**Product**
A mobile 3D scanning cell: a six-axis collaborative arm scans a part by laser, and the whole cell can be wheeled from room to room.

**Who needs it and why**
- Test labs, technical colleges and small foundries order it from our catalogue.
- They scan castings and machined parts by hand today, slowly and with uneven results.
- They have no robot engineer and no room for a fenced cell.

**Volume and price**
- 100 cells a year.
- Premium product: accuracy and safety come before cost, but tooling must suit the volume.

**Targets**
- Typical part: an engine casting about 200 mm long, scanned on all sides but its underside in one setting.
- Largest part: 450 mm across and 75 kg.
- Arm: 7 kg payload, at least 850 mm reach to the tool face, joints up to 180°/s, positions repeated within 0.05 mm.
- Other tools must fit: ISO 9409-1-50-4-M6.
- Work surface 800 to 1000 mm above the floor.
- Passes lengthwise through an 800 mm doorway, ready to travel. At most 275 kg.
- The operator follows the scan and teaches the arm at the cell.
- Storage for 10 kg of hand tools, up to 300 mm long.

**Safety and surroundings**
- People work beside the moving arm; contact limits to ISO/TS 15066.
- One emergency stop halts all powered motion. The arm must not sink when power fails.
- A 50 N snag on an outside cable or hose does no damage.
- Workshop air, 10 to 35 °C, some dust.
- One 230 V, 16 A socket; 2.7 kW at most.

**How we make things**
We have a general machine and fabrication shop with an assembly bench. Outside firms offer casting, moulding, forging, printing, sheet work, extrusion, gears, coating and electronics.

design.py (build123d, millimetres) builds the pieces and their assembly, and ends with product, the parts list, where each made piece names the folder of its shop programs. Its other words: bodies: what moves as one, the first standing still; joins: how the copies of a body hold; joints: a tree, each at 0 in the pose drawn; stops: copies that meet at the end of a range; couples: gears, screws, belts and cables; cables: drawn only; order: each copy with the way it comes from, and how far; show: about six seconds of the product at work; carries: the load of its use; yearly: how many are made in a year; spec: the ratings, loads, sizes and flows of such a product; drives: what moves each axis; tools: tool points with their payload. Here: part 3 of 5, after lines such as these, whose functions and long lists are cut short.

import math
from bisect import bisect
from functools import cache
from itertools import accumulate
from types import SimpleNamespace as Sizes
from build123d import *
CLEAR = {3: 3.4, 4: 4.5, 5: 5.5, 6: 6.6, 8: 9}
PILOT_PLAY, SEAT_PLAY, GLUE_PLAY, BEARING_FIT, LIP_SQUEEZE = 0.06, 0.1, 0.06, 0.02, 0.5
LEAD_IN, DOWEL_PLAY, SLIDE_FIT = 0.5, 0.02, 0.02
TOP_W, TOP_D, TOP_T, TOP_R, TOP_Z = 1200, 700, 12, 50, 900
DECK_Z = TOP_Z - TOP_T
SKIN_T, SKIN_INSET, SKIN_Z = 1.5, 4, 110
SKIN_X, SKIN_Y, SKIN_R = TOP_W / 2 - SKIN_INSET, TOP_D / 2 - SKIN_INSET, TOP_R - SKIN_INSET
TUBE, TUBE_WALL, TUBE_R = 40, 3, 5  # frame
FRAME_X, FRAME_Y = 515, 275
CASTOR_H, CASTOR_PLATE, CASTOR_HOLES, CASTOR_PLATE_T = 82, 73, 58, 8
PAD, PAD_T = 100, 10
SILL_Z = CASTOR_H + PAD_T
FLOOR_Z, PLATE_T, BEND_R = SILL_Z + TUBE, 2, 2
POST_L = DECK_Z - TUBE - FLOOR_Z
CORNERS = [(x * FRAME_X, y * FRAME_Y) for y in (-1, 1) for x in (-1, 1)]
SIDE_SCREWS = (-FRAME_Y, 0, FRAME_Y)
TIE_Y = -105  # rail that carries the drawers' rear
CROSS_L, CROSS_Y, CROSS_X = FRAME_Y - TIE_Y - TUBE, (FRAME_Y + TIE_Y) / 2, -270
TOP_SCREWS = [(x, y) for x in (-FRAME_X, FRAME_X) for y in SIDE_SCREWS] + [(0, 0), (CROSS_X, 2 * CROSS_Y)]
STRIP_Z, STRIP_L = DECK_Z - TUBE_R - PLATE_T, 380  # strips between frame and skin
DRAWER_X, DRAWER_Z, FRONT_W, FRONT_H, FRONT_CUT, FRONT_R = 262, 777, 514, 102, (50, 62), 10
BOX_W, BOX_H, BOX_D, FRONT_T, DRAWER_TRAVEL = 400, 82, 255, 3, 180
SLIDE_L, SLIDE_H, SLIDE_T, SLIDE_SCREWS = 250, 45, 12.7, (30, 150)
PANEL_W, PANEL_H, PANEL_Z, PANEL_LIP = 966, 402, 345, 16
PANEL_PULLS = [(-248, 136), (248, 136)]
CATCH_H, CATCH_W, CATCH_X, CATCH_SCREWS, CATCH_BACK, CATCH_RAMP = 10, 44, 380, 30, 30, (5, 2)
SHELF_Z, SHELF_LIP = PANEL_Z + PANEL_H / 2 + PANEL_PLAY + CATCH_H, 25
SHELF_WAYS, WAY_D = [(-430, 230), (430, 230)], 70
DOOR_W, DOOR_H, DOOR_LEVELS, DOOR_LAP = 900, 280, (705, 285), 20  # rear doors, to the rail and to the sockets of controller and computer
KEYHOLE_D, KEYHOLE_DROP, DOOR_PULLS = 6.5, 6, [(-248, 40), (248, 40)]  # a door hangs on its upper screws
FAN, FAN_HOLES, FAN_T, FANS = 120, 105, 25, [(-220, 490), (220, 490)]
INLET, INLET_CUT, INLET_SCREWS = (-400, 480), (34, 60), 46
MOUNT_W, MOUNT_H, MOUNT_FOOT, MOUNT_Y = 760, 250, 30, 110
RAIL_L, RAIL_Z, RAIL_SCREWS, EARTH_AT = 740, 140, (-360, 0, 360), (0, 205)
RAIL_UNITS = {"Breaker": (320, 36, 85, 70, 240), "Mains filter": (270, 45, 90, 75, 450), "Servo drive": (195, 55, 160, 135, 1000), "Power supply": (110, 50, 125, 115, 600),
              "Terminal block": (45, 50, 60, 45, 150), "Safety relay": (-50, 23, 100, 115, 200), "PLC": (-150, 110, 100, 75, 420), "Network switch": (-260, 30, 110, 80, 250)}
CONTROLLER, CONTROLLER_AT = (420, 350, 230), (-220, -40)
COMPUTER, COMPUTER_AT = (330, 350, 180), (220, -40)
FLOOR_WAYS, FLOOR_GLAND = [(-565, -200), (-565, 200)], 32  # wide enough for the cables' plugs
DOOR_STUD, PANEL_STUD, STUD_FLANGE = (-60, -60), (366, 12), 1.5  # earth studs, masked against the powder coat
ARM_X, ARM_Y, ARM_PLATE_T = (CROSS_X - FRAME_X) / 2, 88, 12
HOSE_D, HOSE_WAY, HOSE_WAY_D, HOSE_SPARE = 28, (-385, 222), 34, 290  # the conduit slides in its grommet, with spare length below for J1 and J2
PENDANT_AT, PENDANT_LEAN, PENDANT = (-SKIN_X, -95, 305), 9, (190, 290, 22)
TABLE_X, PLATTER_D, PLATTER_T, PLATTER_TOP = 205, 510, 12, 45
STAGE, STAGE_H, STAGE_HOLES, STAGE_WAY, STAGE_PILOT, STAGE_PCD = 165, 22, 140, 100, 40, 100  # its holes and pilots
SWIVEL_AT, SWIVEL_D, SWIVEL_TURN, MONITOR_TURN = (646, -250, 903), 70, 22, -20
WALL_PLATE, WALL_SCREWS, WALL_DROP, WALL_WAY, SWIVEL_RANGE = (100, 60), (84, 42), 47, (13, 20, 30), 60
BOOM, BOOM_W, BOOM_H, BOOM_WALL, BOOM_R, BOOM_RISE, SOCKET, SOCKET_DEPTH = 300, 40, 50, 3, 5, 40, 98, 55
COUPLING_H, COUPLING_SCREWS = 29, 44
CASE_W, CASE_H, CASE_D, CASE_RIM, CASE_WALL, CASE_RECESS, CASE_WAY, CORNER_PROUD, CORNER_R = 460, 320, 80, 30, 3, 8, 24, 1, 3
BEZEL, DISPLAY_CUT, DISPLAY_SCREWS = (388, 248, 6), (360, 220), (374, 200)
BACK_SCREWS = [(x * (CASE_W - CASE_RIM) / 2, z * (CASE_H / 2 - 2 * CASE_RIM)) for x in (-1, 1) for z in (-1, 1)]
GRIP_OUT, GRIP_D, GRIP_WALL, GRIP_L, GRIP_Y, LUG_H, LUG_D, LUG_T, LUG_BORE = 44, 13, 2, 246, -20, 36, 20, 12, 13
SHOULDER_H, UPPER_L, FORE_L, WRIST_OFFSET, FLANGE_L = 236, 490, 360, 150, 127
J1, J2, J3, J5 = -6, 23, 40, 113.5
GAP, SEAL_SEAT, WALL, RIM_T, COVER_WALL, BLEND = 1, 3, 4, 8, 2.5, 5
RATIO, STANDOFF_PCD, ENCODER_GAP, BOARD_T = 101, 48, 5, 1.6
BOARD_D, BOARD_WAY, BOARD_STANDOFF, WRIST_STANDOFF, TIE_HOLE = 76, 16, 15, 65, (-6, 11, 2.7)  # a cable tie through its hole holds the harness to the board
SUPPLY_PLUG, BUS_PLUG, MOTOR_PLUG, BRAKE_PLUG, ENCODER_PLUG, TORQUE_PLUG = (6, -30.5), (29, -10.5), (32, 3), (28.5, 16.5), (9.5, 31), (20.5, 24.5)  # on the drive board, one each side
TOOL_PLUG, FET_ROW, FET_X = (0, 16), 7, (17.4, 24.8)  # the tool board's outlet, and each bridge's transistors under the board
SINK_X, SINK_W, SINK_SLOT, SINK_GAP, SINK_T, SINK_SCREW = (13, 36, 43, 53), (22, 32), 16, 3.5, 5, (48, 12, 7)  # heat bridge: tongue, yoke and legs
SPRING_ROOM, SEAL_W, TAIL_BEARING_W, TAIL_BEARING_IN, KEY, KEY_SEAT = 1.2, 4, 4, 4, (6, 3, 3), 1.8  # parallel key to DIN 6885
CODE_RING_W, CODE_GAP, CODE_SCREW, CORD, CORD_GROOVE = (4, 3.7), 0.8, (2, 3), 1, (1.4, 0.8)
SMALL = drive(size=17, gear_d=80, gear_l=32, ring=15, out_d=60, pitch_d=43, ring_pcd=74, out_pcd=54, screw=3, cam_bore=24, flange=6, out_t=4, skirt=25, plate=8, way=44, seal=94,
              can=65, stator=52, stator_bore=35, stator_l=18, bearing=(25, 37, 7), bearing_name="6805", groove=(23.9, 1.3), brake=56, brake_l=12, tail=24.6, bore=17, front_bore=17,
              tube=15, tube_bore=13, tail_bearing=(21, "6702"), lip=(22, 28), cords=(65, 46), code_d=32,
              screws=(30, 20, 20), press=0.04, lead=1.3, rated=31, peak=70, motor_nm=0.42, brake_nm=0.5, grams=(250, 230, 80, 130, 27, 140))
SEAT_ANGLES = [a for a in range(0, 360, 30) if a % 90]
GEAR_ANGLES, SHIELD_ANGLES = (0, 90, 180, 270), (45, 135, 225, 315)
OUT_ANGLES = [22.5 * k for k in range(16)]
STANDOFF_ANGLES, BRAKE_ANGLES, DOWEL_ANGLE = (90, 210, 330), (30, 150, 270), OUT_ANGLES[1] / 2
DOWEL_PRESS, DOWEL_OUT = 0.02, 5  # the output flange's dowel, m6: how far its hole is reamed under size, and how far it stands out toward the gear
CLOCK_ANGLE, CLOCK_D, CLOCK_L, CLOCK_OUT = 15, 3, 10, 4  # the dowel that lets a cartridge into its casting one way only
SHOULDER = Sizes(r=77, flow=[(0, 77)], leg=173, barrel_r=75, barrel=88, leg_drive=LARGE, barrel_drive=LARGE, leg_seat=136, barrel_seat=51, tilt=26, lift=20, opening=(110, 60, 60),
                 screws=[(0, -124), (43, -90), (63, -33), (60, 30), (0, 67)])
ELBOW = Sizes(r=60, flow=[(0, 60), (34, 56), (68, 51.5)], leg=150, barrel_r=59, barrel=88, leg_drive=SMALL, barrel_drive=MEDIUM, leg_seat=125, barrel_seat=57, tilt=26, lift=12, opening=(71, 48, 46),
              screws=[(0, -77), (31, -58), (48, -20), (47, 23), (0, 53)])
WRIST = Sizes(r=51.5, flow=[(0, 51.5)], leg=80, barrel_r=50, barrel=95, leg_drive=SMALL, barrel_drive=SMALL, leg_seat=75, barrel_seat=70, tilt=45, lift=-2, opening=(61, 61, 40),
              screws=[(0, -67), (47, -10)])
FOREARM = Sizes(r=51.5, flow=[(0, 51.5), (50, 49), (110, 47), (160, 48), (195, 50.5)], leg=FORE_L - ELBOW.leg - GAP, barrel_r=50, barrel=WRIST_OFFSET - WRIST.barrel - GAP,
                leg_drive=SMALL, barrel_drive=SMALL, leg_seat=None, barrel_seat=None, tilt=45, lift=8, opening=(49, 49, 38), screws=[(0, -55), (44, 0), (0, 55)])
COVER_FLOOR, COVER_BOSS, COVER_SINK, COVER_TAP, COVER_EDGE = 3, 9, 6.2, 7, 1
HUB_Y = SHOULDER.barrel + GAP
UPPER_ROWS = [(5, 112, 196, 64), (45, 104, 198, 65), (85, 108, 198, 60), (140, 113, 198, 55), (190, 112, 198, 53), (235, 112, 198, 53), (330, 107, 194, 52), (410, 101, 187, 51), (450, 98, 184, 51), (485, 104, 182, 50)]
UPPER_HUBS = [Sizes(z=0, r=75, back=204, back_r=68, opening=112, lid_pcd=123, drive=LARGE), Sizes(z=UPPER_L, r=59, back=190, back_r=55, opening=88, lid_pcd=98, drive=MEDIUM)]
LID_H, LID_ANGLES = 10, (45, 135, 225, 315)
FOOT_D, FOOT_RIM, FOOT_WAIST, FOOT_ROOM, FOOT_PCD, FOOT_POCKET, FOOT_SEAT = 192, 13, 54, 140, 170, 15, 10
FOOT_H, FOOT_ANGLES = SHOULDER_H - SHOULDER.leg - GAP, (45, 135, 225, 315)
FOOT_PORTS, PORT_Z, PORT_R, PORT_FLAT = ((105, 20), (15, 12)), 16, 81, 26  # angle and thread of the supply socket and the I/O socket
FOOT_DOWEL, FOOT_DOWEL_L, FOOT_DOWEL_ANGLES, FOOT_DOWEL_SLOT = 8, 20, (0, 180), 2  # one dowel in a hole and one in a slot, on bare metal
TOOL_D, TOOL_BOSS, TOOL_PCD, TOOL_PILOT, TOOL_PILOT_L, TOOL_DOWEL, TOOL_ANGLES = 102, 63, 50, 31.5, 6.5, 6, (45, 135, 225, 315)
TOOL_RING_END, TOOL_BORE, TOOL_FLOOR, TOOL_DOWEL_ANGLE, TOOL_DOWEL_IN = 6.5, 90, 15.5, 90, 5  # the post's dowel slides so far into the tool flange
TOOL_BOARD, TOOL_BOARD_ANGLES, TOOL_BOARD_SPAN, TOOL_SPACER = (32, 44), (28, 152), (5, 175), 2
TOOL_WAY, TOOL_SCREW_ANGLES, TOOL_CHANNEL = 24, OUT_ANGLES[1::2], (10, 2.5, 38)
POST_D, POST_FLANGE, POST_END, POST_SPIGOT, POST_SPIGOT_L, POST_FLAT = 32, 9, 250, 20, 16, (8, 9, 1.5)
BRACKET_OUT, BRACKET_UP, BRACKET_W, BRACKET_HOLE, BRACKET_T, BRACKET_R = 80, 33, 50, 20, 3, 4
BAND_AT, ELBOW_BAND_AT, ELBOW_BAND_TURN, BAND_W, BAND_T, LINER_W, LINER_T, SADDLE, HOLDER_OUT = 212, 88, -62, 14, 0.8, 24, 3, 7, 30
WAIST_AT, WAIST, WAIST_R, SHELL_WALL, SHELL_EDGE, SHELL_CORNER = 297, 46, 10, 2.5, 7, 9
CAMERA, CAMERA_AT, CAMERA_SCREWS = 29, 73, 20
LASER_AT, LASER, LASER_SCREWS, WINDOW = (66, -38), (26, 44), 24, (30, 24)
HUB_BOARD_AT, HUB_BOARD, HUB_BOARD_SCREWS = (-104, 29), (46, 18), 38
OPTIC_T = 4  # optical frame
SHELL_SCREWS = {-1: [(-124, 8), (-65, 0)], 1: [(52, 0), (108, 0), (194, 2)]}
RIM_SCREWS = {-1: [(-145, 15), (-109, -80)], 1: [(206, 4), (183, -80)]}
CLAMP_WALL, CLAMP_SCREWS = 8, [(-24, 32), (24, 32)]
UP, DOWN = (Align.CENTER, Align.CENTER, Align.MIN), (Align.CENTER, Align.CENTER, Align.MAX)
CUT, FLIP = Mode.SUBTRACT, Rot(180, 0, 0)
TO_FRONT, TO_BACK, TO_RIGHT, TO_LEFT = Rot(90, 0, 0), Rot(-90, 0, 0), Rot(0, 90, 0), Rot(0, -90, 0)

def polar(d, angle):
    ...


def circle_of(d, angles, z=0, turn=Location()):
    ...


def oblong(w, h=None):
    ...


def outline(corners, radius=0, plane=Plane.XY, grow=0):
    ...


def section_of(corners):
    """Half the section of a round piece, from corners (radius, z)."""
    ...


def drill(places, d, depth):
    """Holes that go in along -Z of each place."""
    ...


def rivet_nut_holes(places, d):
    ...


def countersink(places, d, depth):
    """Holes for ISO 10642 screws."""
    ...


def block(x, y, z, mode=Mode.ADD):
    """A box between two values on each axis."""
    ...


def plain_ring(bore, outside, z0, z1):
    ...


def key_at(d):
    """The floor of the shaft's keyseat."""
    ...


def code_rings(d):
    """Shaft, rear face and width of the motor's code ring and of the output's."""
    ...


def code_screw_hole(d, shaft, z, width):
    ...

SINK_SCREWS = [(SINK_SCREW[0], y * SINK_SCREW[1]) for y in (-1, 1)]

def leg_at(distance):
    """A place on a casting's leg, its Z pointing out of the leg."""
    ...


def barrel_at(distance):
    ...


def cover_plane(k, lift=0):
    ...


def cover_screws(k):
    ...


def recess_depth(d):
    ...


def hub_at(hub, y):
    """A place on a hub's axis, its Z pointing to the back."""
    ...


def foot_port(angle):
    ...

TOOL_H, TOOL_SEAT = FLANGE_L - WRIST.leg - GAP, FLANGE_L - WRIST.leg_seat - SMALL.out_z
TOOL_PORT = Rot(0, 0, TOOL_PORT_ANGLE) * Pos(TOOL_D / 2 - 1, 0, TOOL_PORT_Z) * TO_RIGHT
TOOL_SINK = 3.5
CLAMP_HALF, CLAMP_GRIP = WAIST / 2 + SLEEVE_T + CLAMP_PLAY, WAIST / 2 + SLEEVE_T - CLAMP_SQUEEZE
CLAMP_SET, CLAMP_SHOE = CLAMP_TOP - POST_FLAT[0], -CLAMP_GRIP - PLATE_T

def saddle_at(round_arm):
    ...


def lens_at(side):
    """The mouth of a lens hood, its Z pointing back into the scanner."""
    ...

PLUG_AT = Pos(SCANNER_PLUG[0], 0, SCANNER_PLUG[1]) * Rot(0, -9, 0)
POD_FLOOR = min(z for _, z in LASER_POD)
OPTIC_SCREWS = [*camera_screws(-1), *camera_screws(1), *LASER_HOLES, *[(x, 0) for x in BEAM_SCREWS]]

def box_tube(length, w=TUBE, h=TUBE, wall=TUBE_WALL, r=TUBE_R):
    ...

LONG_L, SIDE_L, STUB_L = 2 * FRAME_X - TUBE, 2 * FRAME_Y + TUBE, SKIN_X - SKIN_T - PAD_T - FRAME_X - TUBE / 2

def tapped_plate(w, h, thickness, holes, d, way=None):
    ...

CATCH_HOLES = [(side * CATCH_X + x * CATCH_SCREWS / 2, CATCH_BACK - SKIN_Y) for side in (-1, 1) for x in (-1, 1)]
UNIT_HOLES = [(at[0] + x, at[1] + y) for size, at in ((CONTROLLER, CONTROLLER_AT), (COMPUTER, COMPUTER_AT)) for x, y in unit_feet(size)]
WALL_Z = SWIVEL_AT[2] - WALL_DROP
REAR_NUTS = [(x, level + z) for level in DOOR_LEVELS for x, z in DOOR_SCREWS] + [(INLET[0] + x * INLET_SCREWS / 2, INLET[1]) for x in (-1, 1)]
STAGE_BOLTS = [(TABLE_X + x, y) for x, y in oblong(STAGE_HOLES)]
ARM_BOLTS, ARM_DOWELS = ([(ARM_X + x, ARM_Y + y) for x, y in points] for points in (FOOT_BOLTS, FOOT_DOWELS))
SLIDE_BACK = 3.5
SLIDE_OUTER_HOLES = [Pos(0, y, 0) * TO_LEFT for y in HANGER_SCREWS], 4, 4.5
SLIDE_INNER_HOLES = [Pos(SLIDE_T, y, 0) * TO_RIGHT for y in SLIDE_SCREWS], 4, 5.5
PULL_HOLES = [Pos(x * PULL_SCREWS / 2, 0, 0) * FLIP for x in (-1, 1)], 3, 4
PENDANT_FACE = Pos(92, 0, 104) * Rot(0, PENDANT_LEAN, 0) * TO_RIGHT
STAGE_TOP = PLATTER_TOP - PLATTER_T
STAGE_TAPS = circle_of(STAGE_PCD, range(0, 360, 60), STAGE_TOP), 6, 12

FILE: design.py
def make_stage_output():
    pilot = (STAGE_PILOT - PILOT_PLAY) / 2
    with BuildPart() as output:
        revolve(section_of([(0, 4.5), (60, 4.5), (60, 10), (63, 10), (63, 16), (60, 16), (60, STAGE_TOP, LEAD_IN), (pilot, STAGE_TOP), (pilot, PLATTER_TOP, LEAD_IN), (0, PLATTER_TOP)]), Axis.Z)
        drill(*STAGE_TAPS)
    return output.part


def make_platter():
    with BuildPart() as platter:
        Cylinder(PLATTER_D / 2, PLATTER_T, align=DOWN)
        chamfer(platter.edges().sort_by(Axis.Z)[-1], 0.8)
        drill([Pos()], STAGE_PILOT, PLATTER_T)
        countersink(circle_of(STAGE_PCD, range(0, 360, 60)), 6, PLATTER_T)
    return platter.part


def make_sample():
    """A single-cylinder engine's head, the work that is scanned."""
    with BuildPart() as head:
        extrude(outline([(-70, -52), (84, -52), (88, 52), (-70, 52)], 12), 104)
        extrude(outline([(-78, -58), (40, -66), (88, -54), (88, 56), (-78, 56)], 10), 9)
        extrude(outline([(-66, -56), (-20, -70), (32, -60), (32, 0), (-66, 0)], 8), 30)
        block((-78, -62), (-58, -30), (32, 104))
        block((-90, -70), (-30, 30), (38, 82))
        block((-62, -38), (-62, -50), (62, 74))
        with Locations(Pos(-14, -50, 76) * TO_FRONT):
            Cylinder(27, 22, align=UP)
            with Locations((-22, -21), (22, 19)):
                Cylinder(8, 22, align=UP)
        with Locations(*[(x, -46, z) for x in (80, -68) for z in (12, 88)]):
            Cylinder(9, 14, align=UP)
        drill([Pos(-14, -72, 76) * TO_FRONT], 30, 50)
        drill([Pos(-14, -72, 76) * TO_FRONT], 40, 3)
        drill([Pos(-14 + x, -72, 76 + z) * TO_FRONT for x, z in ((-22, -21), (22, 19))], 6, 14)
        block((48, 76), (-42, 42), (0, 104), CUT)
        drill([Pos(-12, 8, 104)], 74, 30)
        block((-17, -11), (-46, -20), (58, 75))
        drill([Pos(-12 + x, y, 104) for x, y in oblong(84, 76)], 10, 104)
    return head.part


# ================================================================ Monitor and its arm
SWIVEL_R, PEG_R, PEG_D = SWIVEL_D / 2, 29, 5
WALL_GAP = SWIVEL_AT[0] - SKIN_X
COUPLING_TAPS = [Pos(*p, -COUPLING_H) * FLIP for p in oblong(COUPLING_SCREWS)], 5, 12
DISPLAY_TAPS = [Pos(*p) * FLIP for p in oblong(*DISPLAY_SCREWS)], 4, 5


def swivel_pin(turn):
    """The hollow pin of a swivel joint, and the peg that ends its travel."""
    revolve(section_of([(15, 0), (22, 0), (22, 8), (24, 8), (24, 12), (15, 12)]), Axis.Z)
    with Locations((*polar(2 * PEG_R, 180 + turn), 0)):
        Cylinder(PEG_D / 2, 4, align=UP)


def end_cap(plane):
    """The slanted cap that closes a joint's cable way, standing a little proud."""
    with BuildPart(mode=Mode.PRIVATE) as cap:
        Cylinder(SWIVEL_R + 1, 300)
        split(bisect_by=plane, keep=Keep.BOTTOM)
        split(bisect_by=plane.offset(-4), keep=Keep.TOP)
    return cap.part


def make_wall_joint():
    with BuildPart() as joint:
        Cylinder(SWIVEL_R, 105, align=DOWN)
        split(bisect_by=(end := Plane((0, 0, -72), z_dir=(0.3, 0, -1))), keep=Keep.BOTTOM)
        add(end_cap(end))
        with Locations((0, 0, -14)):
            Cylinder(SWIVEL_R + 1.5, 14, align=UP)
        block((-WALL_GAP, 0), (-28, 28), (-WALL_DROP - 25, -WALL_DROP + 25))
        with BuildSketch(Plane.YZ.offset(-WALL_GAP)):
            with Locations((0, -WALL_DROP)):
                RectangleRounded(*WALL_PLATE, 10)
        extrude(amount=10)
        swivel_pin(SWIVEL_TURN)
        drill([Pos()], 30, WALL_DROP + 12)
        drill([Pos(-WALL_GAP, WALL_WAY[0], -WALL_DROP) * TO_LEFT], WALL_WAY[1], WALL_GAP)
        drill([Pos(-WALL_GAP, y, z - WALL_DROP) * TO_LEFT for y, z in oblong(*WALL_SCREWS)], CLEAR[6], 10)
    return joint.part

def make_knuckle():
    """Swivel elbow with a socket for the boom along +X."""
    with BuildPart() as knuckle:
        Cylinder(SWIVEL_R, 85, align=UP)
        split(bisect_by=(end := Plane((0, 0, 68), z_dir=(-0.3, 0, 1))), keep=Keep.BOTTOM)
        add(end_cap(end))
        with BuildSketch(Plane.YZ.offset(10)) as socket:
            with Locations((0, BOOM_RISE)):
                Rectangle(BOOM_W + 14, BOOM_H + 14)
            chamfer(socket.vertices(), 8)
        extrude(amount=SOCKET - 10)
        with BuildSketch(Plane.YZ.offset(SOCKET)):
            with Locations((0, BOOM_RISE)):
                RectangleRounded(BOOM_W + 0.2, BOOM_H + 0.2, BOOM_R)
        extrude(amount=-SOCKET_DEPTH, mode=CUT)
        block((0, SOCKET), (-14, 14), (BOOM_RISE - 18, BOOM_RISE + 15), CUT)
        revolve(section_of([(0, 0), (22.05, 0), (22.05, 8), (24.05, 8), (24.05, 12.1), (15, 12.1), (15, BOOM_RISE + 15), (0, BOOM_RISE + 15)]), Axis.Z, mode=CUT)
        with BuildSketch():
            with BuildLine(mode=Mode.PRIVATE) as track:
                CenterArc((0, 0), PEG_R, 180 - SWIVEL_RANGE, 2 * SWIVEL_RANGE)
            SlotArc(track.edge(), PEG_D + 0.1)
        extrude(amount=4.5, mode=CUT)
        drill([Pos(SOCKET - x, BOOM_W / 2 + 7, BOOM_RISE) * TO_BACK for x in BOOM_SCREWS], CLEAR[6], 7)
    return knuckle.part


def make_head_coupling():
    with BuildPart() as coupling:
        Cylinder(SWIVEL_R + 2, COUPLING_H, align=DOWN)
        swivel_pin(MONITOR_TURN - SWIVEL_TURN + 180)
        drill([Pos()], 30, COUPLING_H)
        drill(*COUPLING_TAPS)
    return coupling.part


BOOM_L, BOOM_SCREWS = BOOM - 2 * (SOCKET - SOCKET_DEPTH), (15, 40)
BOOM_HOLES = [side * (BOOM / 2 - SOCKET + x) for side in (-1, 1) for x in BOOM_SCREWS]


def make_boom():
    with BuildPart() as boom:
        add(box_tube(BOOM_L, BOOM_W, BOOM_H, BOOM_WALL, BOOM_R))
        rivet_nut_holes([Pos(x, BOOM_W / 2, 0) * TO_BACK for x in BOOM_HOLES], 6)
    return boom.part


def case_rail(length):
    """A side of the monitor's case, between two corner blocks; its outer face looks down."""
    return box_tube(length - 2 * CASE_RIM, CASE_D, CASE_RIM, CASE_WALL, CASE_WALL + 1)


def make_case_corner():
    with BuildPart() as corner:
        with BuildSketch():
            RectangleRounded(CASE_RIM + CORNER_PROUD, CASE_RIM + CORNER_PROUD, CORNER_R)
        extrude(amount=CASE_D + CORNER_PROUD)
    return corner.part


def make_case_top():
    return case_rail(CASE_W)


def make_case_bottom():
    with BuildPart() as rail:
        add(case_rail(CASE_W))
        drill([Pos(*p, CASE_RIM / 2) for p in oblong(COUPLING_SCREWS)], CLEAR[5], CASE_RIM)
        drill([Pos(*p, CASE_RIM / 2) for p in oblong(COUPLING_SCREWS)], 10, CASE_WALL)
        drill([Pos(0, 0, CASE_RIM / 2)], CASE_WAY, CASE_RIM)
    return rail.part


def make_case_side():
    with BuildPart() as rail:
        add(case_rail(CASE_H))
        rivet_nut_holes([Pos(z, CASE_D / 2, 0) * TO_BACK for _, z in BACK_SCREWS[:2]], 4)
    return rail.part


def make_case_front():
    with BuildPart() as plate:
        with BuildSketch():
            RectangleRounded(CASE_W - 2 * CASE_RIM - 0.4, CASE_H - 2 * CASE_RIM - 0.4, 1)
            RectangleRounded(*DISPLAY_CUT, 3, mode=CUT)
        extrude(amount=PLATE_T)
        drill([Pos(*p, PLATE_T) for p in oblong(*DISPLAY_SCREWS)], CLEAR[4], PLATE_T)
    return plate.part


def make_case_back():
    return tapped_plate(CASE_W - 10, CASE_H - 10, PLATE_T, BACK_SCREWS, CLEAR[4])


def lug_outline():
    with BuildSketch() as sketch:
        Rectangle(GRIP_OUT, LUG_T, align=(Align.MAX, Align.CENTER))
        Circle(LUG_D / 2)
        fillet(sketch.vertices().filter_by_position(Axis.X, -LUG_D, -1), 7.5)
    return sketch.sketch


def make_handle_lug():
    with BuildPart() as lug:
        extrude(lug_outline(), LUG_H / 2, both=True)
        drill([Pos(0, 0, LUG_H / 2)], LUG_BORE, LUG_H)
    return lug.part


def make_handle_bar():
    return plain_ring(GRIP_D - 2 * GRIP_WALL, GRIP_D, -GRIP_L / 2, GRIP_L / 2)


def screen_outline(inset, z):
    with BuildSketch(Plane.XY.offset(z)) as sketch:
        RectangleRounded(BEZEL[0] - 24 - 2 * inset, BEZEL[1] - 24 - 2 * inset, max(5 - inset, 1))
    return sketch.sketch


def make_display():
    with BuildPart() as display:
        with BuildSketch():
            RectangleRounded(*BEZEL[:2], 6)
        extrude(amount=BEZEL[2])
        Box(DISPLAY_CUT[0] - 4, DISPLAY_CUT[1] - 4, 42, align=DOWN)
        extrude(screen_outline(0, BEZEL[2]), -2.5, mode=CUT)
        drill(*DISPLAY_TAPS)
    return display.part


def make_display_gasket():
    with BuildPart() as gasket:
        extrude(screen_outline(0, BEZEL[2] - 1.5), -1)
        extrude(screen_outline(8, BEZEL[2] - 1.5), -1, mode=CUT)
    return gasket.part


def make_display_glass():
    with BuildPart() as glass:
        extrude(screen_outline(1.5, BEZEL[2]), -1.5)
    return glass.part


# ================================================================ Where each copy stands, what holds it, and when it goes in
PLACES, BODIES, JOINS, JOINTS, COUPLES, DRIVES, STOPS, ORDER, FASTENERS = {}, {"frame": []}, [], [], [], [], [], [], {}


def xyz(at):
    return [round(v, 4) for v in at.position]


def way(at, direction=(0, 0, 1)):
    return [round(v, 6) for v in (at * Pos(*direction)).position - at.position]


def put(name, body, *places):
    """Notes copies of a piece on a body and gives their names."""
    known = PLACES.setdefault(name, [])
    names = [f"{name}-{len(known) + k + 1}" for k in range(len(places))]
    known += places
    BODIES.setdefault(body, []).extend(names)
    return names


def step(copies, travel, at=Location(), direction=(0, 0, 1)):
    return {"put": copies, "from": way(at, direction), "travel": travel}


def join(these, those, how):
    JOINS.extend([a, b, how] for a in these for b in those)


def screws(standard, d, length, body, places, clear=8):
    """One step that puts screws in, each along -Z of its place."""
    size = f"{d}x{length}" if standard == "TAPPING" else f"M{d}x{length}"
    name = {"ISO4762": "Cap screw", "ISO7380": "Button screw", "ISO10642": "Countersunk screw", "ISO4017": "Hexagon bolt", "ISO4026": "Set screw", "TAPPING": "Tapping screw"}[standard] + " " + size
    FASTENERS[name] = {"bought": f"{standard} {size}"}
    return step(put(name, body, *places), length + clear, places[0])


def singly(together, onward=lambda at: []):
    """The same copies one at a time, each with the further moves of its own way out."""
    first = [v * together["travel"] for v in together["from"]]
    return [{"put": [name], "path": [first, *onward(PLACES[name.rpartition("-")[0]][int(name.rpartition("-")[2]) - 1].position)]} for name in together["put"]]


def dowel(d, length, body, at, into):
    FASTENERS[f"Dowel {d}x{length}"] = {"bought": f"ISO2338 {d}x{length}"}
    join(pin := put(f"Dowel {d}x{length}", body, at), into, "press")
    return step(pin, length + 2, at)


def clinch(d, sheet, places):
    """One step that presses nuts into a sheet, each standing on it along +Z of its place."""
    join(nuts := put(f"Clinch nut M{d}", "frame", *places), sheet, "press")
    return step(nuts, 8, places[0])


def rivet_nuts(d, body, tube, places):
    join(nuts := put(f"Rivet nut M{d}", body, *places), tube, "stake")
    return step(nuts, 20, places[0])


def earth_stud(sheet, at):
    """A stud welded to a sheet before it is coated, with the lug of its earth lead under a nut."""
    join(stud := put("Earth stud", "frame", at), sheet, "weld")
    return [step(stud, 15, at), step(put("Earth lug", "frame", at * Pos(0, 0, STUD_FLANGE)), 15, at), step(put("Lock nut M5", "frame", at * Pos(0, 0, STUD_FLANGE + 1)), 15, at)]


def group(name, *steps):
    ORDER.append({"group": name, "steps": list(steps)})
    return ["@" + name]


def on(frame, places):
    return [frame * at for at in places]


def lay_out_carcass():
    """The welded and powder-coated body: MIG fillets on the frame, stitch welds on the sheet."""
    across, low, high = Rot(0, 0, 90), SILL_Z + TUBE / 2, DECK_Z - TUBE / 2
    sills = put("Sill rail", "frame", *[Pos(x, 0, low) * across for x in (-FRAME_X, FRAME_X)])
    floor_rails = put("Long rail", "frame", *[Pos(0, y, low) for y in SIDE_SCREWS])
    pads = put("Castor pad", "frame", *[Pos(*p, CASTOR_H) for p in CORNERS])
    posts = put("Post", "frame", *[Pos(*p, FLOOR_Z + POST_L / 2) * TO_RIGHT for p in CORNERS])
    floor = put("Floor", "frame", Pos(0, 0, FLOOR_Z))
    shelf = put("Shelf", "frame", Pos(0, 0, SHELF_Z))
    mount = put("Mounting plate", "frame", Pos(0, MOUNT_Y, SHELF_Z + PLATE_T))
    sides = put("Side rail", "frame", *[Pos(x, 0, high) * across for x in (-FRAME_X, FRAME_X)])
    top_rails = put("Long rail", "frame", *[Pos(0, y, high) for y in (-FRAME_Y, TIE_Y, FRAME_Y)])
    crosses = put("Cross rail", "frame", Pos(0, CROSS_Y, high) * across, Pos(CROSS_X, CROSS_Y, high) * Rot(0, 0, -90))
    plate = put("Arm plate", "frame", Pos(ARM_X, ARM_Y, DECK_Z - ARM_PLATE_T))
    hangers = put("Slide hanger", "frame", *[Pos(x + side * (BOX_W / 2 + SLIDE_T + PLATE_T / 2) - PLATE_T / 2, SLIDE_Y, DRAWER_Z) * Plane.YZ.location for x in (-DRAWER_X, DRAWER_X) for side in (-1, 1)])
    stub = put("Monitor stub", "frame", Pos(FRAME_X + (TUBE + STUB_L) / 2, -FRAME_Y, high))
    pad = put("Monitor pad", "frame", Pos(SKIN_X - SKIN_T - PAD_T, SWIVEL_AT[1], WALL_Z) * Plane.YZ.location)
    long_strips, short_strips = (put(name, "frame", *[Pos(0, 0, STRIP_Z) * Rot(0, 0, turn) for turn in (0, 180)]) for name in ("Front strip", "Side strip"))
    front, rear = put("Front skin", "frame", Location()), put("Rear skin", "frame", Rot(0, 0, 180))
    hook = put("Pendant hook", "frame", PENDANT_ON)
    for these, those in ((sills, floor_rails), (sills[:1], pads[::2] + posts[::2]), (sills[1:], pads[1::2] + posts[1::2]), (floor, sills + floor_rails), (shelf, posts), (mount, shelf), (sides[:1], posts[::2]), (sides[1:], posts[1::2]),
                         (sides, top_rails), (crosses, top_rails[1:]), (plate, [sides[0], crosses[1]]), (hangers, top_rails[:2]), (stub, sides[1:] + pad), (long_strips[:1], top_rails[:1] + front),
                         (long_strips[1:], top_rails[2:] + rear), (short_strips[:1], sides[1:]), (short_strips[1:], sides[:1]), (front + rear, floor + short_strips), (front, rear + hook)):
        join(these, those, "weld")
    floor = group("floor", {"put": floor}, clinch(4, floor, [Pos(*p, FLOOR_Z) * FLIP for p in CATCH_HOLES + UNIT_HOLES]))
    shelf = group("shelf", {"put": shelf}, clinch(4, shelf, [Pos(*p, SHELF_Z + PLATE_T) for p in CATCH_HOLES]))
    stud, *lug = earth_stud(mount, EARTH)
    mount = group("mounting plate", {"put": mount}, clinch(4, mount, [RAIL * Pos(x, 0, -PLATE_T) * FLIP for x in RAIL_SCREWS]), stud)
    rear = group("rear skin", {"put": rear}, clinch(3, rear, [REAR * Pos(*p, -SKIN_T) * FLIP for p in REAR_NUTS]))
    nuts = [rivet_nuts(6, "frame", [rail], [Pos(*p, DECK_Z) for p in TOP_SCREWS if p[0] == x]) for rail, x in zip(sides + crosses, (-FRAME_X, FRAME_X, 0, CROSS_X))]
    return group("carcass", {"put": sills[:1]}, step(floor_rails, 60), step(sills[1:], 60), step(pads, 30, FLIP), step(posts, 60), step(floor, 760), step(shelf, 330), step(mount, 100), step(sides, 60),
                 step(top_rails, 60), step(crosses, 60), step(plate, 40), step(hangers, 20, FLIP), step(stub, 80, TO_FRONT), step(pad, 30, TO_RIGHT), step(long_strips + short_strips, 30),
                 step(front, 360, TO_FRONT), step(rear, 360, TO_BACK), step(hook, 40, TO_LEFT), *nuts, *lug)


SLIDE_Y = FRONT_T - SKIN_Y + SLIDE_BACK
PENDANT_ON = Pos(*PENDANT_AT) * Rot(0, 0, 180)
REAR = Rot(0, 0, 180) * Pos(0, -SKIN_Y, 0) * TO_FRONT
RAIL, EARTH = (Pos(x, MOUNT_Y + PLATE_T, SHELF_Z + PLATE_T + z) * TO_BACK for x, z in ((0, RAIL_Z), EARTH_AT))
DOORS, PANEL = [REAR * Pos(0, z, 0) for z in DOOR_LEVELS], Pos(0, -SKIN_Y, PANEL_Z) * TO_FRONT
DOOR_EARTHS, PANEL_EARTH = [door * Pos(*DOOR_STUD) * FLIP for door in DOORS], PANEL * Pos(*PANEL_STUD, -SKIN_T) * FLIP * Rot(0, 0, 180)


def pull(body, at, thickness):
    handle = put("Recessed pull", body, at) + put("Pull liner", body, at)
    return [step(handle, 25, at), screws("ISO7380", 3, math.ceil(thickness + 3), body, [at * hole * Pos(0, 0, thickness) for hole in PULL_HOLES[0]])]


def lay_out_cabinet():
    carcass = lay_out_carcass()
    steps = [{"put": carcass}]
    for corner, turn in zip(CORNERS, (18, 30, 180, 180)):
        at = Pos(*corner) * Rot(0, 0, turn)
        steps.append(step(put("Castor plate", "frame", Pos(*corner)) + [put(name, "frame", at)[0] for name in ("Castor body", "Castor foot", "Castor nut", "Castor wheel")], 30, FLIP))
        steps += singly(screws("ISO4017", 6, 16, "frame", [Pos(*corner) * Pos(*p, CASTOR_H - CASTOR_PLATE_T) * FLIP for p in oblong(CASTOR_HOLES)], 1),
                        lambda p: [[p.X - corner[0], p.Y - corner[1], 0], [0, 0, -80]])
    join(grommets := put("Shelf grommet", "frame", *[Pos(*p, SHELF_Z) for p in SHELF_WAYS]), ["Shelf-1"], "snap")
    steps += [{"put": put("Cable gland", "frame", *[Pos(*p, FLOOR_Z + PLATE_T) for p in FLOOR_WAYS]), "path": [[0, 0, 40], [150, 0, 0], [0, -600, 0]]},
              step(put("Gland nut", "frame", *[Pos(*p, FLOOR_Z) * FLIP for p in FLOOR_WAYS]), 60, FLIP), step(grommets, 10),
              {"put": put("Fan", "frame", *[REAR * Pos(*p, -SKIN_T) * FLIP for p in FANS]), "path": [[0, -80, 0], [0, 0, -120], [0, -640, 0]]},
              screws("ISO7380", 4, 10, "frame", [REAR * Pos(x + u, z + v) for x, z in FANS for u, v in oblong(FAN_HOLES)]),
              step(put("Mains inlet", "frame", REAR * Pos(*INLET)), 45, REAR), screws("ISO7380", 3, 8, "frame", [REAR * Pos(*p, 3) for p in REAR_NUTS[-2:]])]
    units = put("Arm controller", "frame", Pos(*CONTROLLER_AT, FLOOR_Z + PLATE_T)) + put("Computer", "frame", Pos(*COMPUTER_AT, FLOOR_Z + PLATE_T))
    steps += [{"put": units, "path": [[0, 0, 20], [0, -520, 0]]}, screws("ISO7380", 4, 8, "frame", [Pos(*p, FLOOR_Z + PLATE_T + 3) for p in UNIT_HOLES], 30),
              step(rail := put("DIN rail", "frame", RAIL), 260, RAIL), screws("ISO7380", 4, 6, "frame", [RAIL * Pos(x, 0, 1) for x in RAIL_SCREWS])]
    join(units := [put(name, "frame", RAIL * Pos(unit[0], 0, 0))[0] for name, unit in RAIL_UNITS.items()], rail, "clamp")
    steps.append(step(units, 260, RAIL))
    catches = []
    for z, turn in ((FLOOR_Z + PLATE_T, Location()), (SHELF_Z, Rot(0, 180, 0))):
        places = [Pos(x, -SKIN_Y, z) * turn for x in (-CATCH_X, CATCH_X)]
        catches += put("Magnet catch", "frame", *places)
        steps += [step(catches[-2:], 30, turn), screws("ISO7380", 4, 10, "frame", [at * Pos(x * CATCH_SCREWS / 2, CATCH_BACK, 5) for at in places for x in (-1, 1)], 30)]
    for name, side in (("left drawer", -1), ("right drawer", 1)):
        middle, face = Pos(side * DRAWER_X, SLIDE_Y, DRAWER_Z), Pos(side * DRAWER_X, -SKIN_Y, DRAWER_Z) * TO_FRONT
        box = put("Drawer box", name, middle * Pos(0, -SLIDE_BACK, -BOX_H / 2))
        join(front := put("Drawer front", name, face * Rot(0, 0, 90 + 90 * side) * Pos(0, 0, -FRONT_T)), box, "weld")
        build, fixing = [{"put": box}, step(front, 20, face), *pull(name, face, FRONT_T)], []
        for turn in (Location(), Rot(0, 180, 0)):
            at = middle * turn * Pos(-BOX_W / 2 - SLIDE_T, 0, 0)
            outer, inner = put("Slide outer", "frame", at), put("Slide inner", name, at)
            build += [step(outer + inner, 20, at, (-1, 0, 0)), screws("ISO7380", 4, 6, name, [at * hole * Pos(0, 0, SKIN_T) for hole in SLIDE_INNER_HOLES[0]])]
            fixing += singly(screws("ISO7380", 4, 6, "frame", [at * hole * Pos(0, 0, PLATE_T) for hole in SLIDE_OUTER_HOLES[0]], 2), lambda p: [[0, -50 - p.Y, 0], [0, 0, 200]])
        steps += [step(group(name, *build), 280, face), *fixing]
        JOINTS.append({"name": name, "type": "slide", "on": "frame", "moves": name, "at": xyz(middle), "axis": [0, -1, 0], "range": [0, DRAWER_TRAVEL]})
        STOPS.extend({"joint": name, "at": end, "between": inner + outer} for end in (0, DRAWER_TRAVEL))
    join(panel := put("Service panel", "frame", Pos(0, -SKIN_Y, PANEL_Z) * TO_BACK), catches, "magnet")
    panel = group("service panel", {"put": panel}, *earth_stud(panel, PANEL_EARTH), *[s for p in PANEL_PULLS for s in pull("frame", PANEL * Pos(*p), SKIN_T)])
    doors = [group(name, {"put": (door := put("Rear door", "frame", at))}, *earth_stud(door, stud), *[s for p in DOOR_PULLS for s in pull("frame", at * Pos(*p, SKIN_T), SKIN_T)])
             for name, at, stud in zip(("upper rear door", "lower rear door"), DOORS, DOOR_EARTHS)]
    steps += [step(put("Worktop", "frame", Pos(0, 0, TOP_Z)), 30), screws("ISO10642", 6, 30, "frame", [Pos(*p, TOP_Z) for p in TOP_SCREWS])]
    join(grommet := put("Hose grommet", "frame", Pos(*HOSE_WAY, DECK_Z)), ["Worktop-1"], "snap")
    join(pendant := put("Pendant", "frame", PENDANT_ON), ["Pendant hook-1"], "rests")
    pendant += put("Stop button", "frame", PENDANT_ON * PENDANT_FACE * Pos(-120, -45, 0))
    closing = [step(panel, 45, TO_FRONT), *[step(door, 30, REAR) for door in doors], screws("ISO7380", 3, 6, "frame", [REAR * Pos(*p, SKIN_T) for p in REAR_NUTS[:-2]]), step(pendant, 60)]
    return steps + [step(grommet, 20)], closing


def lay_out_turntable():
    at = Pos(TABLE_X, 0, TOP_Z)
    stage = put("Stage case", "frame", at) + put("Stage output", "platter", at)
    platter = put("Platter", "platter", at * Pos(0, 0, PLATTER_TOP))
    join(sample := put("Cylinder head", "platter", at * Pos(-3, 10, PLATTER_TOP) * Rot(0, 0, 4)), platter, "rests")
    JOINTS.append({"name": "turntable", "type": "hinge", "on": "frame", "moves": "platter", "at": xyz(at * Pos(0, 0, STAGE_H / 2)), "axis": [0, 0, 1]})
    DRIVES.append({"joint": "turntable", "by": stage, "rated": 45, "peak": 130, "speed": 50, "brake": True})
    return [step(stage, 230), screws("ISO4762", 6, 25, "frame", [Pos(*p, TOP_Z + STAGE_H - 7) for p in STAGE_BOLTS]), step(platter, 30),
            screws("ISO10642", 6, 20, "platter", on(at, circle_of(STAGE_PCD, range(0, 360, 60), PLATTER_TOP))), step(sample, 20)]


SWIVEL = Pos(*SWIVEL_AT) * Rot(0, 0, SWIVEL_TURN)
HEAD = SWIVEL * Pos(BOOM, 0, 2 * BOOM_RISE) * Rot(0, 180, 0)
CASE = Pos(HEAD.position) * Rot(0, 0, MONITOR_TURN) * Pos(0, 0, COUPLING_H + CASE_H / 2)


def lay_out_monitor():
    """The support arm, and the case, which is closed round its front plate and TIG-welded with 5356 filler."""
    wall = put("Wall joint", "frame", Pos(*SWIVEL_AT)) + put("Wall knuckle", "boom", SWIVEL)
    boom = put("Boom", "boom", SWIVEL * Pos(BOOM / 2, 0, BOOM_RISE))
    boom_holes = [SWIVEL * Pos(BOOM / 2 + x, BOOM_W / 2, BOOM_RISE) * TO_BACK for x in BOOM_HOLES]
    boom = group("boom", {"put": boom}, rivet_nuts(6, "boom", boom, boom_holes))
    head = put("Head knuckle", "boom", HEAD) + put("Head coupling", "monitor", CASE * Pos(0, 0, -COUPLING_H - CASE_H / 2) * FLIP)
    for name, parent, child, at, pair in (("monitor swing", "frame", "boom", SWIVEL, wall), ("monitor turn", "boom", "monitor", HEAD, head)):
        JOINTS.append({"name": name, "type": "hinge", "on": parent, "moves": child, "at": xyz(at), "axis": [0, 0, 1], "range": [-SWIVEL_RANGE, SWIVEL_RANGE], "holds_by": pair})
        STOPS.extend({"joint": name, "at": end, "between": pair} for end in (-SWIVEL_RANGE, SWIVEL_RANGE))
    bottom, top = (put(name, "monitor", CASE * Rot(0, turn, 0) * Pos(0, 0, (CASE_RIM - CASE_H) / 2)) for name, turn in (("Case bottom", 0), ("Case top", 180)))
    sides = put("Case side", "monitor", *[CASE * Rot(0, turn, 0) * Pos(0, 0, (CASE_RIM - CASE_W) / 2) for turn in (90, -90)])
    face, back = CASE * Pos(0, CASE_RECESS - CASE_D / 2, 0) * TO_FRONT, CASE * Pos(0, CASE_D / 2, 0) * TO_BACK
    front = put("Case front", "monitor", face * Pos(0, 0, -PLATE_T))
    corners = put("Case corner", "monitor", *[back * FLIP * Pos(*p) for p in oblong(CASE_W - CASE_RIM + CORNER_PROUD, CASE_H - CASE_RIM + CORNER_PROUD)])
    build = [{"put": bottom}, step(corners[:2], 40), step(sides[:1], 40), step(front, 20, face), step(sides[1:], 40), step(corners[2:], 40), step(top, 40)]
    for these, those in ((sides, front), (bottom, corners[:2]), (top, corners[2:]), (sides[:1], corners[::2]), (sides[1:], corners[1::2])):
        join(these, those, "weld")
    for side, turn, holes in zip(sides, (180, 0), (BACK_SCREWS[:2], BACK_SCREWS[2:])):
        bar = CASE * Pos(0, GRIP_Y, 0) * Rot(0, 0, turn) * Pos(CASE_W / 2 + GRIP_OUT, 0, 0)
        lugs = put("Handle lug", "monitor", *[bar * Pos(0, 0, z * (GRIP_L - LUG_H) / 2) for z in (-1, 1)])
        join(lugs, [side, *(grip := put("Handle bar", "monitor", bar))], "weld")
        build += [step(lugs, 20, bar, (1, 0, 0)), step(grip, GRIP_L + 10), rivet_nuts(4, "monitor", [side], [back * Pos(*p) for p in holes])]
    for at in (CASE * Pos(0, 0, CASE_WALL - CASE_H / 2) * FLIP, CASE * Pos(0, 0, CASE_RIM - CASE_WALL - CASE_H / 2)):
        join(grommet := put("Case grommet", "monitor", at), bottom, "snap")
        build.append(step(grommet, 10, at))
    return [step(wall, 40, TO_RIGHT), screws("ISO4762", 6, 20, "frame", [Pos(SKIN_X + 10, SWIVEL_AT[1] + y, WALL_Z + z) * TO_RIGHT for y, z in oblong(*WALL_SCREWS)]),
            step(boom, 70, SWIVEL, (1, 0, 0)), step(head, 70, SWIVEL, (1, 0, 0)), screws("ISO7380", 6, 20, "boom", [at * Pos(0, 0, 7) for at in boom_holes]),
            step(group("monitor case", *build), 30), screws("ISO4762", 5, 12, "monitor", [CASE * Pos(*p, CASE_WALL - CASE_H / 2) for p in oblong(COUPLING_SCREWS)], 40),
            step([put(name, "monitor", face)[0] for name in ("Display", "Display gasket", "Display glass")], 70, face), screws("ISO7380", 4, 6, "monitor", [face * hole * Pos(0, 0, PLATE_T) for hole in DISPLAY_TAPS[0]]),
            step(put("Case back", "monitor", back), 20, back), screws("ISO7380", 4, 16, "monitor", [back * Pos(*p, PLATE_T) for p in BACK_SCREWS])]


# The links' frames
BASE = Pos(ARM_X, ARM_Y, TOP_Z)
SUPPLY_PORT = BASE * foot_port(FOOT_PORTS[0][0])
AT_SHOULDER = BASE * Rot(0, 0, J1) * Pos(0, 0, SHOULDER_H)
AT_UPPER = AT_SHOULDER * Rot(0, J2, 0)
AT_ELBOW = AT_UPPER * Pos(0, 0, UPPER_L) * Rot(0, J3 + 180, 0)
AT_FOREARM = AT_ELBOW * Rot(0, 180, 0) * Pos(0, 0, FORE_L) * Rot(0, 0, 180)
AT_WRIST = AT_ELBOW * Pos(0, -WRIST_OFFSET, -FORE_L) * Rot(0, J5, 0)
AT_TOOL = AT_WRIST * Pos(0, 0, -FLANGE_L)
AT_SCANNER = AT_WRIST * Pos(0, 0, -WAIST_AT)


def axis(name, k, frame, in_leg, housing, link, mouth, limits, now, drives_link, board=0):
    """One axis: its cartridge, seated in a housing, and the face of the link that its output is screwed to."""
    d = k.leg_drive if in_leg else k.barrel_drive
    seat = frame * (leg_at(k.leg_seat) if in_leg else barrel_at(k.barrel_seat) * Rot(0, 0, 180))
    return Sizes(name=name, d=d, seat=seat, out=mouth * FLIP * Pos(0, 0, -d.skirt - GAP), housing=housing, link=link, range=[-limits - now, limits - now], drives_link=drives_link,
                 end=(k.leg - k.leg_seat if in_leg else k.barrel - k.barrel_seat) + GAP, board=board)


AXES = [axis("J1", SHOULDER, AT_SHOULDER, True, "shoulder", "frame", BASE * Pos(0, 0, FOOT_H), 360, 0, False),
        axis("J2", SHOULDER, AT_SHOULDER, False, "shoulder", "upper arm", AT_UPPER * hub_at(UPPER_HUBS[0], HUB_Y) * FLIP, 175, J2, True, BOARD_STANDOFF),
        axis("J3", ELBOW, AT_ELBOW, False, "elbow", "upper arm", AT_UPPER * hub_at(UPPER_HUBS[1], HUB_Y) * FLIP, 175, J3, False, BOARD_STANDOFF),
        axis("J4", ELBOW, AT_ELBOW, True, "elbow", "forearm", AT_FOREARM * leg_at(FOREARM.leg), 360, 0, True),
        axis("J5", WRIST, AT_WRIST, False, "wrist", "forearm", AT_FOREARM * barrel_at(FOREARM.barrel), 360, 0, False),
        axis("J6", WRIST, AT_WRIST, True, "wrist", "tool", AT_TOOL * Pos(0, 0, TOOL_SEAT + recess_depth(SMALL)), 360, 0, True, WRIST_STANDOFF)]


def board_at(a):
    return a.seat * Pos(0, 0, a.d.reader_z - a.board) * Rot(0, 180, 0)

def cartridge(a, casting_name):
    """Builds an axis' cartridge aside, and gives the steps that seat it in its casting. The shaft is backed at its free end for each press, so that no force goes through the balls."""
    d, at, rear, rotor = a.d, a.seat, a.seat * FLIP, a.name + " rotor"
    fixed, fast, slow = ((lambda name, z=0, body=body, frame=frame: put(f"{name} {d.size}", body, frame * Pos(0, 0, z))) for body, frame in ((a.housing, at), (rotor, at), (a.link, a.out)))
    housing, stator, shaft, magnets, clip = fixed("Motor housing"), fixed("Stator"), fast("Rotor shaft"), fast("Rotor"), fast("Retaining ring")
    front, back = (fixed("Bearing outer ring", z) + fast("Bearing inner ring", z) for z in (-3, d.rear_z))
    tail = fast("Tail bearing outer ring", d.shaft_z + TAIL_BEARING_IN) + slow("Tail bearing inner ring", d.shaft_z + TAIL_BEARING_IN)
    shield, brake, gear = fixed("End shield"), fixed("Brake") + fast("Brake disc"), fast("Wave generator") + fixed("Flexspline") + slow("Circular spline")
    flange, tube, liner, lip = slow("Output flange"), slow("Wire tube"), slow("Tube liner"), slow("Shaft seal")
    for these, those, how in ((stator, housing, "glue"), (magnets, shaft, "glue"), ([front[1], back[1], tail[0], gear[0]], shaft, "press"), (clip, shaft, "snap"), (lip, flange, "press"), (flange + liner, tube, "glue")):
        join(these, those, how)
    spindle = group(a.name + " spindle", {"put": shaft}, step(magnets, 80, rear), step(tail, 15, rear))
    pin = dowel(d.screw, d.dowel_l, a.link, a.out * Pos(*polar(d.out_pcd, DOWEL_ANGLE), d.gear_z - DOWEL_OUT + d.dowel_l) * FLIP, flange)
    output = group(a.name + " output", {"put": flange}, pin, step(lip, 10, rear), step(tube, 20, rear), step(liner, 140, at))
    back_holes = lambda pcd, angles, z: on(at, circle_of(pcd, angles, z, FLIP))

    def code_ring(name, on_body, body, frame, ring):
        place = frame * code_screw_hole(d, *ring)[0][0] * Pos(0, 0, CODE_SCREW[1] - (d.code_d - ring[0] + SLIDE_FIT) / 2)
        return [step(on_body(name), 20, rear), screws("ISO4026", *CODE_SCREW, body, [place])]

    build = [{"put": housing}, dowel(CLOCK_D, CLOCK_L, a.housing, at * Pos(*polar(d.ring_pcd, CLOCK_ANGLE), CLOCK_L - CLOCK_OUT) * FLIP, housing), step(fixed("Wave spring"), 55, rear), step(front, 50, rear),
             step(stator, 50, rear), step(spindle, 110, rear), step(shield, 50, rear), screws("ISO4762", 3, 12, a.housing, back_holes(d.shield_pcd, SHIELD_ANGLES, d.shield_z + 3.5)),
             step(back, 45, rear), step(clip, 40, rear), step(fixed("Housing O-ring", d.flange + CORD_GROOVE[1] - CORD / 2), 55, at), step(gear, 50, at),
             screws("ISO4762", d.screw, d.screws[1], a.housing, on(at, circle_of(d.ring_pcd, GEAR_ANGLES, d.ring_z))),
             step(slow("Output O-ring", d.gear_z - CORD_GROOVE[1] + CORD / 2), 20, at), step(output, 140, at), step(put("Key", rotor, at * key_at(d)), 8, at * key_at(d)), step(brake, 45, rear),
             screws("ISO4762", 3, 16, a.housing, back_holes(d.brake_pcd, BRAKE_ANGLES, d.shield_z - 9)), *code_ring("Motor code ring", fast, rotor, at, code_rings(d)[0]),
             step(put(f"Standoff {ENCODER_GAP}", a.housing, *back_holes(STANDOFF_PCD, STANDOFF_ANGLES, d.brake_z)), 10, rear), step(fixed("Encoder reader"), 15, rear),
             *code_ring("Output code ring", slow, a.link, a.out, code_rings(d)[1])]
    posts = back_holes(STANDOFF_PCD, STANDOFF_ANGLES, d.reader_z)
    build.append(step(put(f"Standoff {a.board}", a.housing, *posts), 10, rear) if a.board else screws("ISO7380", 3, 5, a.housing, posts))
    join(seal := fixed("Joint seal", a.end), casting_name, "glue")
    parent, child = (a.housing, a.link) if a.drives_link else (a.link, a.housing)
    pivot, along = xyz(at * Pos(0, 0, d.flange + d.ring / 2 + 1)), way(at)
    JOINTS.extend([{"name": a.name, "type": "hinge", "on": parent, "moves": child, "at": pivot, "axis": along, "range": a.range},
                   {"name": rotor, "type": "hinge", "on": a.housing, "moves": rotor, "at": xyz(at), "axis": along}])
    COUPLES.append({"follows": rotor, "drive": a.name, "ratio": RATIO if a.drives_link else -RATIO, "between": [gear[0], gear[2]], "unit": True})
    DRIVES.append({"joint": a.name, "by": stator + magnets, "rated": d.rated, "peak": d.peak, "speed": 180, "brake": True})
    return [step(group(a.name + " cartridge", *build), 170, at), screws("ISO4762", d.screw, d.screws[0], a.housing, on(at, circle_of(d.ring_pcd, SEAT_ANGLES, d.ring_z))), step(seal, 50, at)]


def output_screws(a, plate=None, angles=OUT_ANGLES):
    return screws("ISO4762", a.d.screw, a.d.screws[2], a.link, on(a.out, circle_of(a.d.out_pcd, angles, a.d.out_z + (plate or a.d.plate))))


def forearm_screws(a):
    """These come in one by one through the cover's opening and the middle of the forearm's head."""
    together = output_screws(a)
    lifted = Vector(together["from"]) * together["travel"]
    return singly(together, lambda p: [xyz(Pos(AT_FOREARM.position - p - lifted)), way(AT_FOREARM * cover_plane(FOREARM).location, (0, 0, 80))])


def heat_bridges(a):
    steps = []
    for turn in (0, 180):
        at = board_at(a) * Pos(0, MOTOR_PLUG[1], -SINK_GAP) * Rot(0, 0, turn)
        join(pad := put("Gap pad", a.housing, at * Pos(sum(FET_X) / 2, 0, 0)), bridge := put("Heat bridge", a.housing, at), "glue")
        steps += [step(bridge, 100, at), screws("ISO4762", 3, 35, a.housing, [at * Pos(*p, -SINK_SCREW[2]) for p in SINK_SCREWS]), step(pad, 60, at)]
    return steps


def drive_board(a):
    return [step(put("Drive board", a.housing, board_at(a)), 60, board_at(a)), screws("ISO4762", 3, 6, a.housing, on(board_at(a), circle_of(STANDOFF_PCD, STANDOFF_ANGLES, BOARD_T)))]


def close_cover(name, body, k, frame, direction=None):
    plane = frame * cover_plane(k).location
    return [step(put(name, body, frame), 120, direction or plane), screws("ISO4762", 3, 8, body, [plane * Pos(*p, COVER_FLOOR) for p in cover_screws(k)])]


def lay_out_arm():
    j1, j2, j3, j4, j5, j6 = AXES
    shoulder, elbow, wrist = put("Shoulder housing", "shoulder", AT_SHOULDER), put("Elbow housing", "elbow", AT_ELBOW), put("Wrist housing", "wrist", AT_WRIST)
    sockets = [step(put(name, "frame", BASE * foot_port(angle)), 15, BASE * foot_port(angle)) for name, (angle, _) in zip(("Supply socket", "Foot socket"), FOOT_PORTS)]
    base = group("shoulder", {"put": shoulder}, *cartridge(j1, shoulder), *cartridge(j2, shoulder), step(put("Foot", "frame", BASE), 40, FLIP), output_screws(j1), *sockets)
    steps = [*[dowel(FOOT_DOWEL, FOOT_DOWEL_L, "frame", Pos(*p, DECK_Z), ["Worktop-1"]) for p in ARM_DOWELS], step(base, 30),
             *singly(screws("ISO4762", 8, 35, "frame", [Pos(*p, TOP_Z + FOOT_SEAT) for p in ARM_BOLTS]), lambda p: [[p.X - ARM_X, p.Y - ARM_Y, 0]]),
             step(put("Supply plug", "frame", SUPPLY_PORT), 25, SUPPLY_PORT),
             step(put("Upper arm", "upper arm", AT_UPPER), 40, j2.seat), output_screws(j2),
             step(group("elbow", {"put": elbow}, *cartridge(j3, elbow), *cartridge(j4, elbow)), 40, j3.seat * FLIP), output_screws(j3),
             step(put("Forearm", "forearm", AT_FOREARM), 40, j4.seat), *forearm_screws(j4),
             step(group("wrist", {"put": wrist}, *cartridge(j5, wrist), *cartridge(j6, wrist)), 40, j5.seat * FLIP), *forearm_screws(j5)]
    flange, board = put("Tool flange", "tool", AT_TOOL), AT_TOOL * Rot(0, 0, 180) * Pos(0, 0, TOOL_FLOOR)
    holes = on(board, circle_of(sum(TOOL_BOARD), TOOL_BOARD_ANGLES))
    tool = group("tool flange", {"put": flange}, step(put("Board spacer", "tool", *holes), 40, AT_TOOL), step(put("Tool board", "tool", board * Pos(0, 0, TOOL_SPACER)), 40, AT_TOOL),
                 screws("ISO4762", 3, 8, "tool", [at * Pos(0, 0, TOOL_SPACER + BOARD_T) for at in holes]), step(put("Tool socket", "tool", AT_TOOL * TOOL_PORT), 12, AT_TOOL * TOOL_PORT))
    steps += [step(tool, 50, j6.seat), output_screws(j6, TOOL_SEAT - TOOL_SINK, TOOL_SCREW_ANGLES), *heat_bridges(j2), *drive_board(j2), *drive_board(j3), *drive_board(j6),
              *close_cover("Shoulder cover", "shoulder", SHOULDER, AT_SHOULDER), *close_cover("Elbow cover", "elbow", ELBOW, AT_ELBOW), *close_cover("Forearm cover", "forearm", FOREARM, AT_FOREARM),
              *close_cover("Wrist cap", "wrist", WRIST, AT_WRIST, AT_WRIST)]
    for name, hub in zip(("Shoulder lid", "Elbow lid"), UPPER_HUBS):
        at = AT_UPPER * hub_at(hub, hub.back)
        steps += [step(put(name, "upper arm", at), 20, at), screws("ISO4762", 3, 8, "upper arm", on(at, circle_of(hub.lid_pcd, LID_ANGLES, COVER_FLOOR)))]
    return steps


def lay_out_scanner():
    at, back = AT_SCANNER, AT_SCANNER * TO_BACK
    behind = lambda points, y: [at * Pos(x, y, z) * TO_BACK for x, z in points]
    frame = put("Optical frame", "tool", at * Pos(0, CAMERA / 2 + OPTIC_T, 0) * TO_FRONT)
    optics = put("Camera", "tool", *[at * lens_at(side) for side in (-1, 1)]) + put("Laser projector", "tool", at * Pos(LASER_AT[0], 0, LASER_AT[1]))
    optics += put("Optical beam", "tool", at * Pos(0, CAMERA / 2, 0) * TO_FRONT)
    hub = at * Pos(HUB_BOARD_AT[0], CAMERA / 2, HUB_BOARD_AT[1]) * TO_FRONT
    hub_holes = [hub * Pos(x * HUB_BOARD_SCREWS / 2, 0, 0) for x in (-1, 1)]
    fronts, backs = ([put(f"Scanner {side} {face}", "tool", at)[0] for side in ("left", "right")] for face in ("front", "back"))
    bosses = SHELL_SCREWS[-1] + SHELL_SCREWS[1]
    plug, window = put("Scanner plug", "tool", at * PLUG_AT), put("Laser window", "tool", at * Pos(LASER_AT[0], 0, POD_FLOOR))
    build = [{"put": frame}, step(optics, 35, back * FLIP), screws("ISO7380", 3, 8, "tool", behind(OPTIC_SCREWS, CAMERA / 2 + OPTIC_T)), step(put("Board spacer", "tool", *hub_holes), 10, hub),
             step(put("Camera hub", "tool", hub * Pos(0, 0, TOOL_SPACER)), 10, hub), screws("ISO7380", 3, 8, "tool", [p * Pos(0, 0, TOOL_SPACER + BOARD_T) for p in hub_holes]),
             *[step([shell], 50, hub) for shell in fronts], step(plug, 30, back), *[step([shell], 50, back) for shell in backs],
             screws("TAPPING", 2.9, 16, "tool", behind(bosses, CAMERA / 2 + OPTIC_T + 4)),
             screws("TAPPING", 2.9, 16, "tool", [at * Pos(x, -4, z) * TO_FRONT for x, z in RIM_SCREWS[-1] + RIM_SCREWS[1]], 20), step(window, 10, at * FLIP)]
    join(window, fronts[1:], "glue")
    join(plug, fronts[:1], "glue")
    for side, shell in zip((-1, 1), fronts):
        hood, ring = put("Lens hood", "tool", at * lens_at(side)), put("LED ring", "tool", at * lens_at(side))
        join(hood, [shell, *ring], "glue")
        build += [step(hood, 30, at * lens_at(side) * FLIP), step(ring, 15, at * lens_at(side) * FLIP)]
    join(sleeve := put("Clamp sleeve", "tool", at), fronts, "glue")
    join(shoe := put("Clamp shoe", "tool", at * Pos(0, 0, CLAMP_SHOE)), sleeve, "glue")
    plate = at * Pos(0, -CLAMP_HALF, 0) * TO_FRONT
    post = put("Tool post", "tool", AT_TOOL * Pos(0, 0, -BRACKET_T))
    post = group("tool post", {"put": post}, dowel(TOOL_DOWEL, 16, "tool", AT_TOOL * Pos(*polar(TOOL_PCD, TOOL_DOWEL_ANGLE), TOOL_DOWEL_IN - 16), post))
    return [step(put("Hose bracket", "tool", AT_TOOL * Pos(0, 0, -BRACKET_T)), 20, AT_TOOL * FLIP), step(post, 20, AT_TOOL * FLIP),
            *singly(screws("ISO4762", 6, 20, "tool", on(AT_TOOL, circle_of(TOOL_PCD, TOOL_ANGLES, -BRACKET_T - POST_FLANGE, FLIP)))), step(put("Clamp body", "tool", at), 30, at * FLIP),
            screws("ISO4026", 6, 16, "tool", behind([(0, CLAMP_SET)], POST_SPIGOT / 2 - POST_FLAT[2] + 16)), step(group("scanner", *build, {"put": sleeve, "in_place": "wound"}, step(shoe, 10, at * FLIP)), 80, plate),
            step(put("Clamp plate", "tool", plate), 20, plate), screws("ISO4762", 5, 12, "tool", [plate * Pos(*p, CLAMP_WALL - 5) for p in CLAMP_SCREWS]),
            step(put("Thumb screw", "tool", at * Pos(0, 0, CLAMP_SHOE)), 20, at * FLIP)]


UPPER_BAND = AT_UPPER * Pos(0, sum(UPPER_ROWS[4][1:3]) / 2, BAND_AT)
ELBOW_BAND = AT_ELBOW * Pos(0, 0, -ELBOW_BAND_AT) * Rot(0, 0, -ELBOW_BAND_TURN)
HOLDERS = [("upper arm", UPPER_BAND * saddle_at(False)), ("elbow", ELBOW_BAND * saddle_at(True)), ("tool", AT_TOOL * Pos(-BRACKET_OUT, 0, BRACKET_HOLE - BRACKET_T) * TO_LEFT)]


def lay_out_hose():
    steps = []
    for name, body, at, link in (("Upper arm", "upper arm", UPPER_BAND, "Upper arm-1"), ("Elbow", "elbow", ELBOW_BAND, "Elbow housing-1")):
        liner, band = put(name + " liner", body, at), put(name + " band", body, at)
        join(band, liner, "clamp")
        join(liner, [link], "clamp")
        steps += [{"put": liner, "in_place": "wound"}, {"put": band, "in_place": "wound"}]
    for body, at in HOLDERS:
        steps += [step(put("Hose holder", body, at), 20, at), screws("ISO4762", 5, 16 if body == "tool" else 10, body, [at * Pos(0, 0, 4)])]
    return [*steps, step(put("Lock nut M5", body, at * FLIP * Pos(0, 0, BRACKET_T)), 10, at * FLIP)]


opening_steps, closing_steps = lay_out_cabinet()
MAIN_STEPS = [*opening_steps, *lay_out_turntable(), *lay_out_arm(), *lay_out_scanner(), *lay_out_hose(), *lay_out_monitor(), *closing_steps]


# ================================================================ Cables
def spots(body, frame, *points):
    return [(body, (frame * Pos(*p)).position) for p in points]


def drawn(d, colour, through):
    return {"d": d, "finish": colour + " rubber", "through": [[body, [round(v, 2) for v in at], [round(v, 4) for v in heading.normalized()]] for body, at, heading in through]}
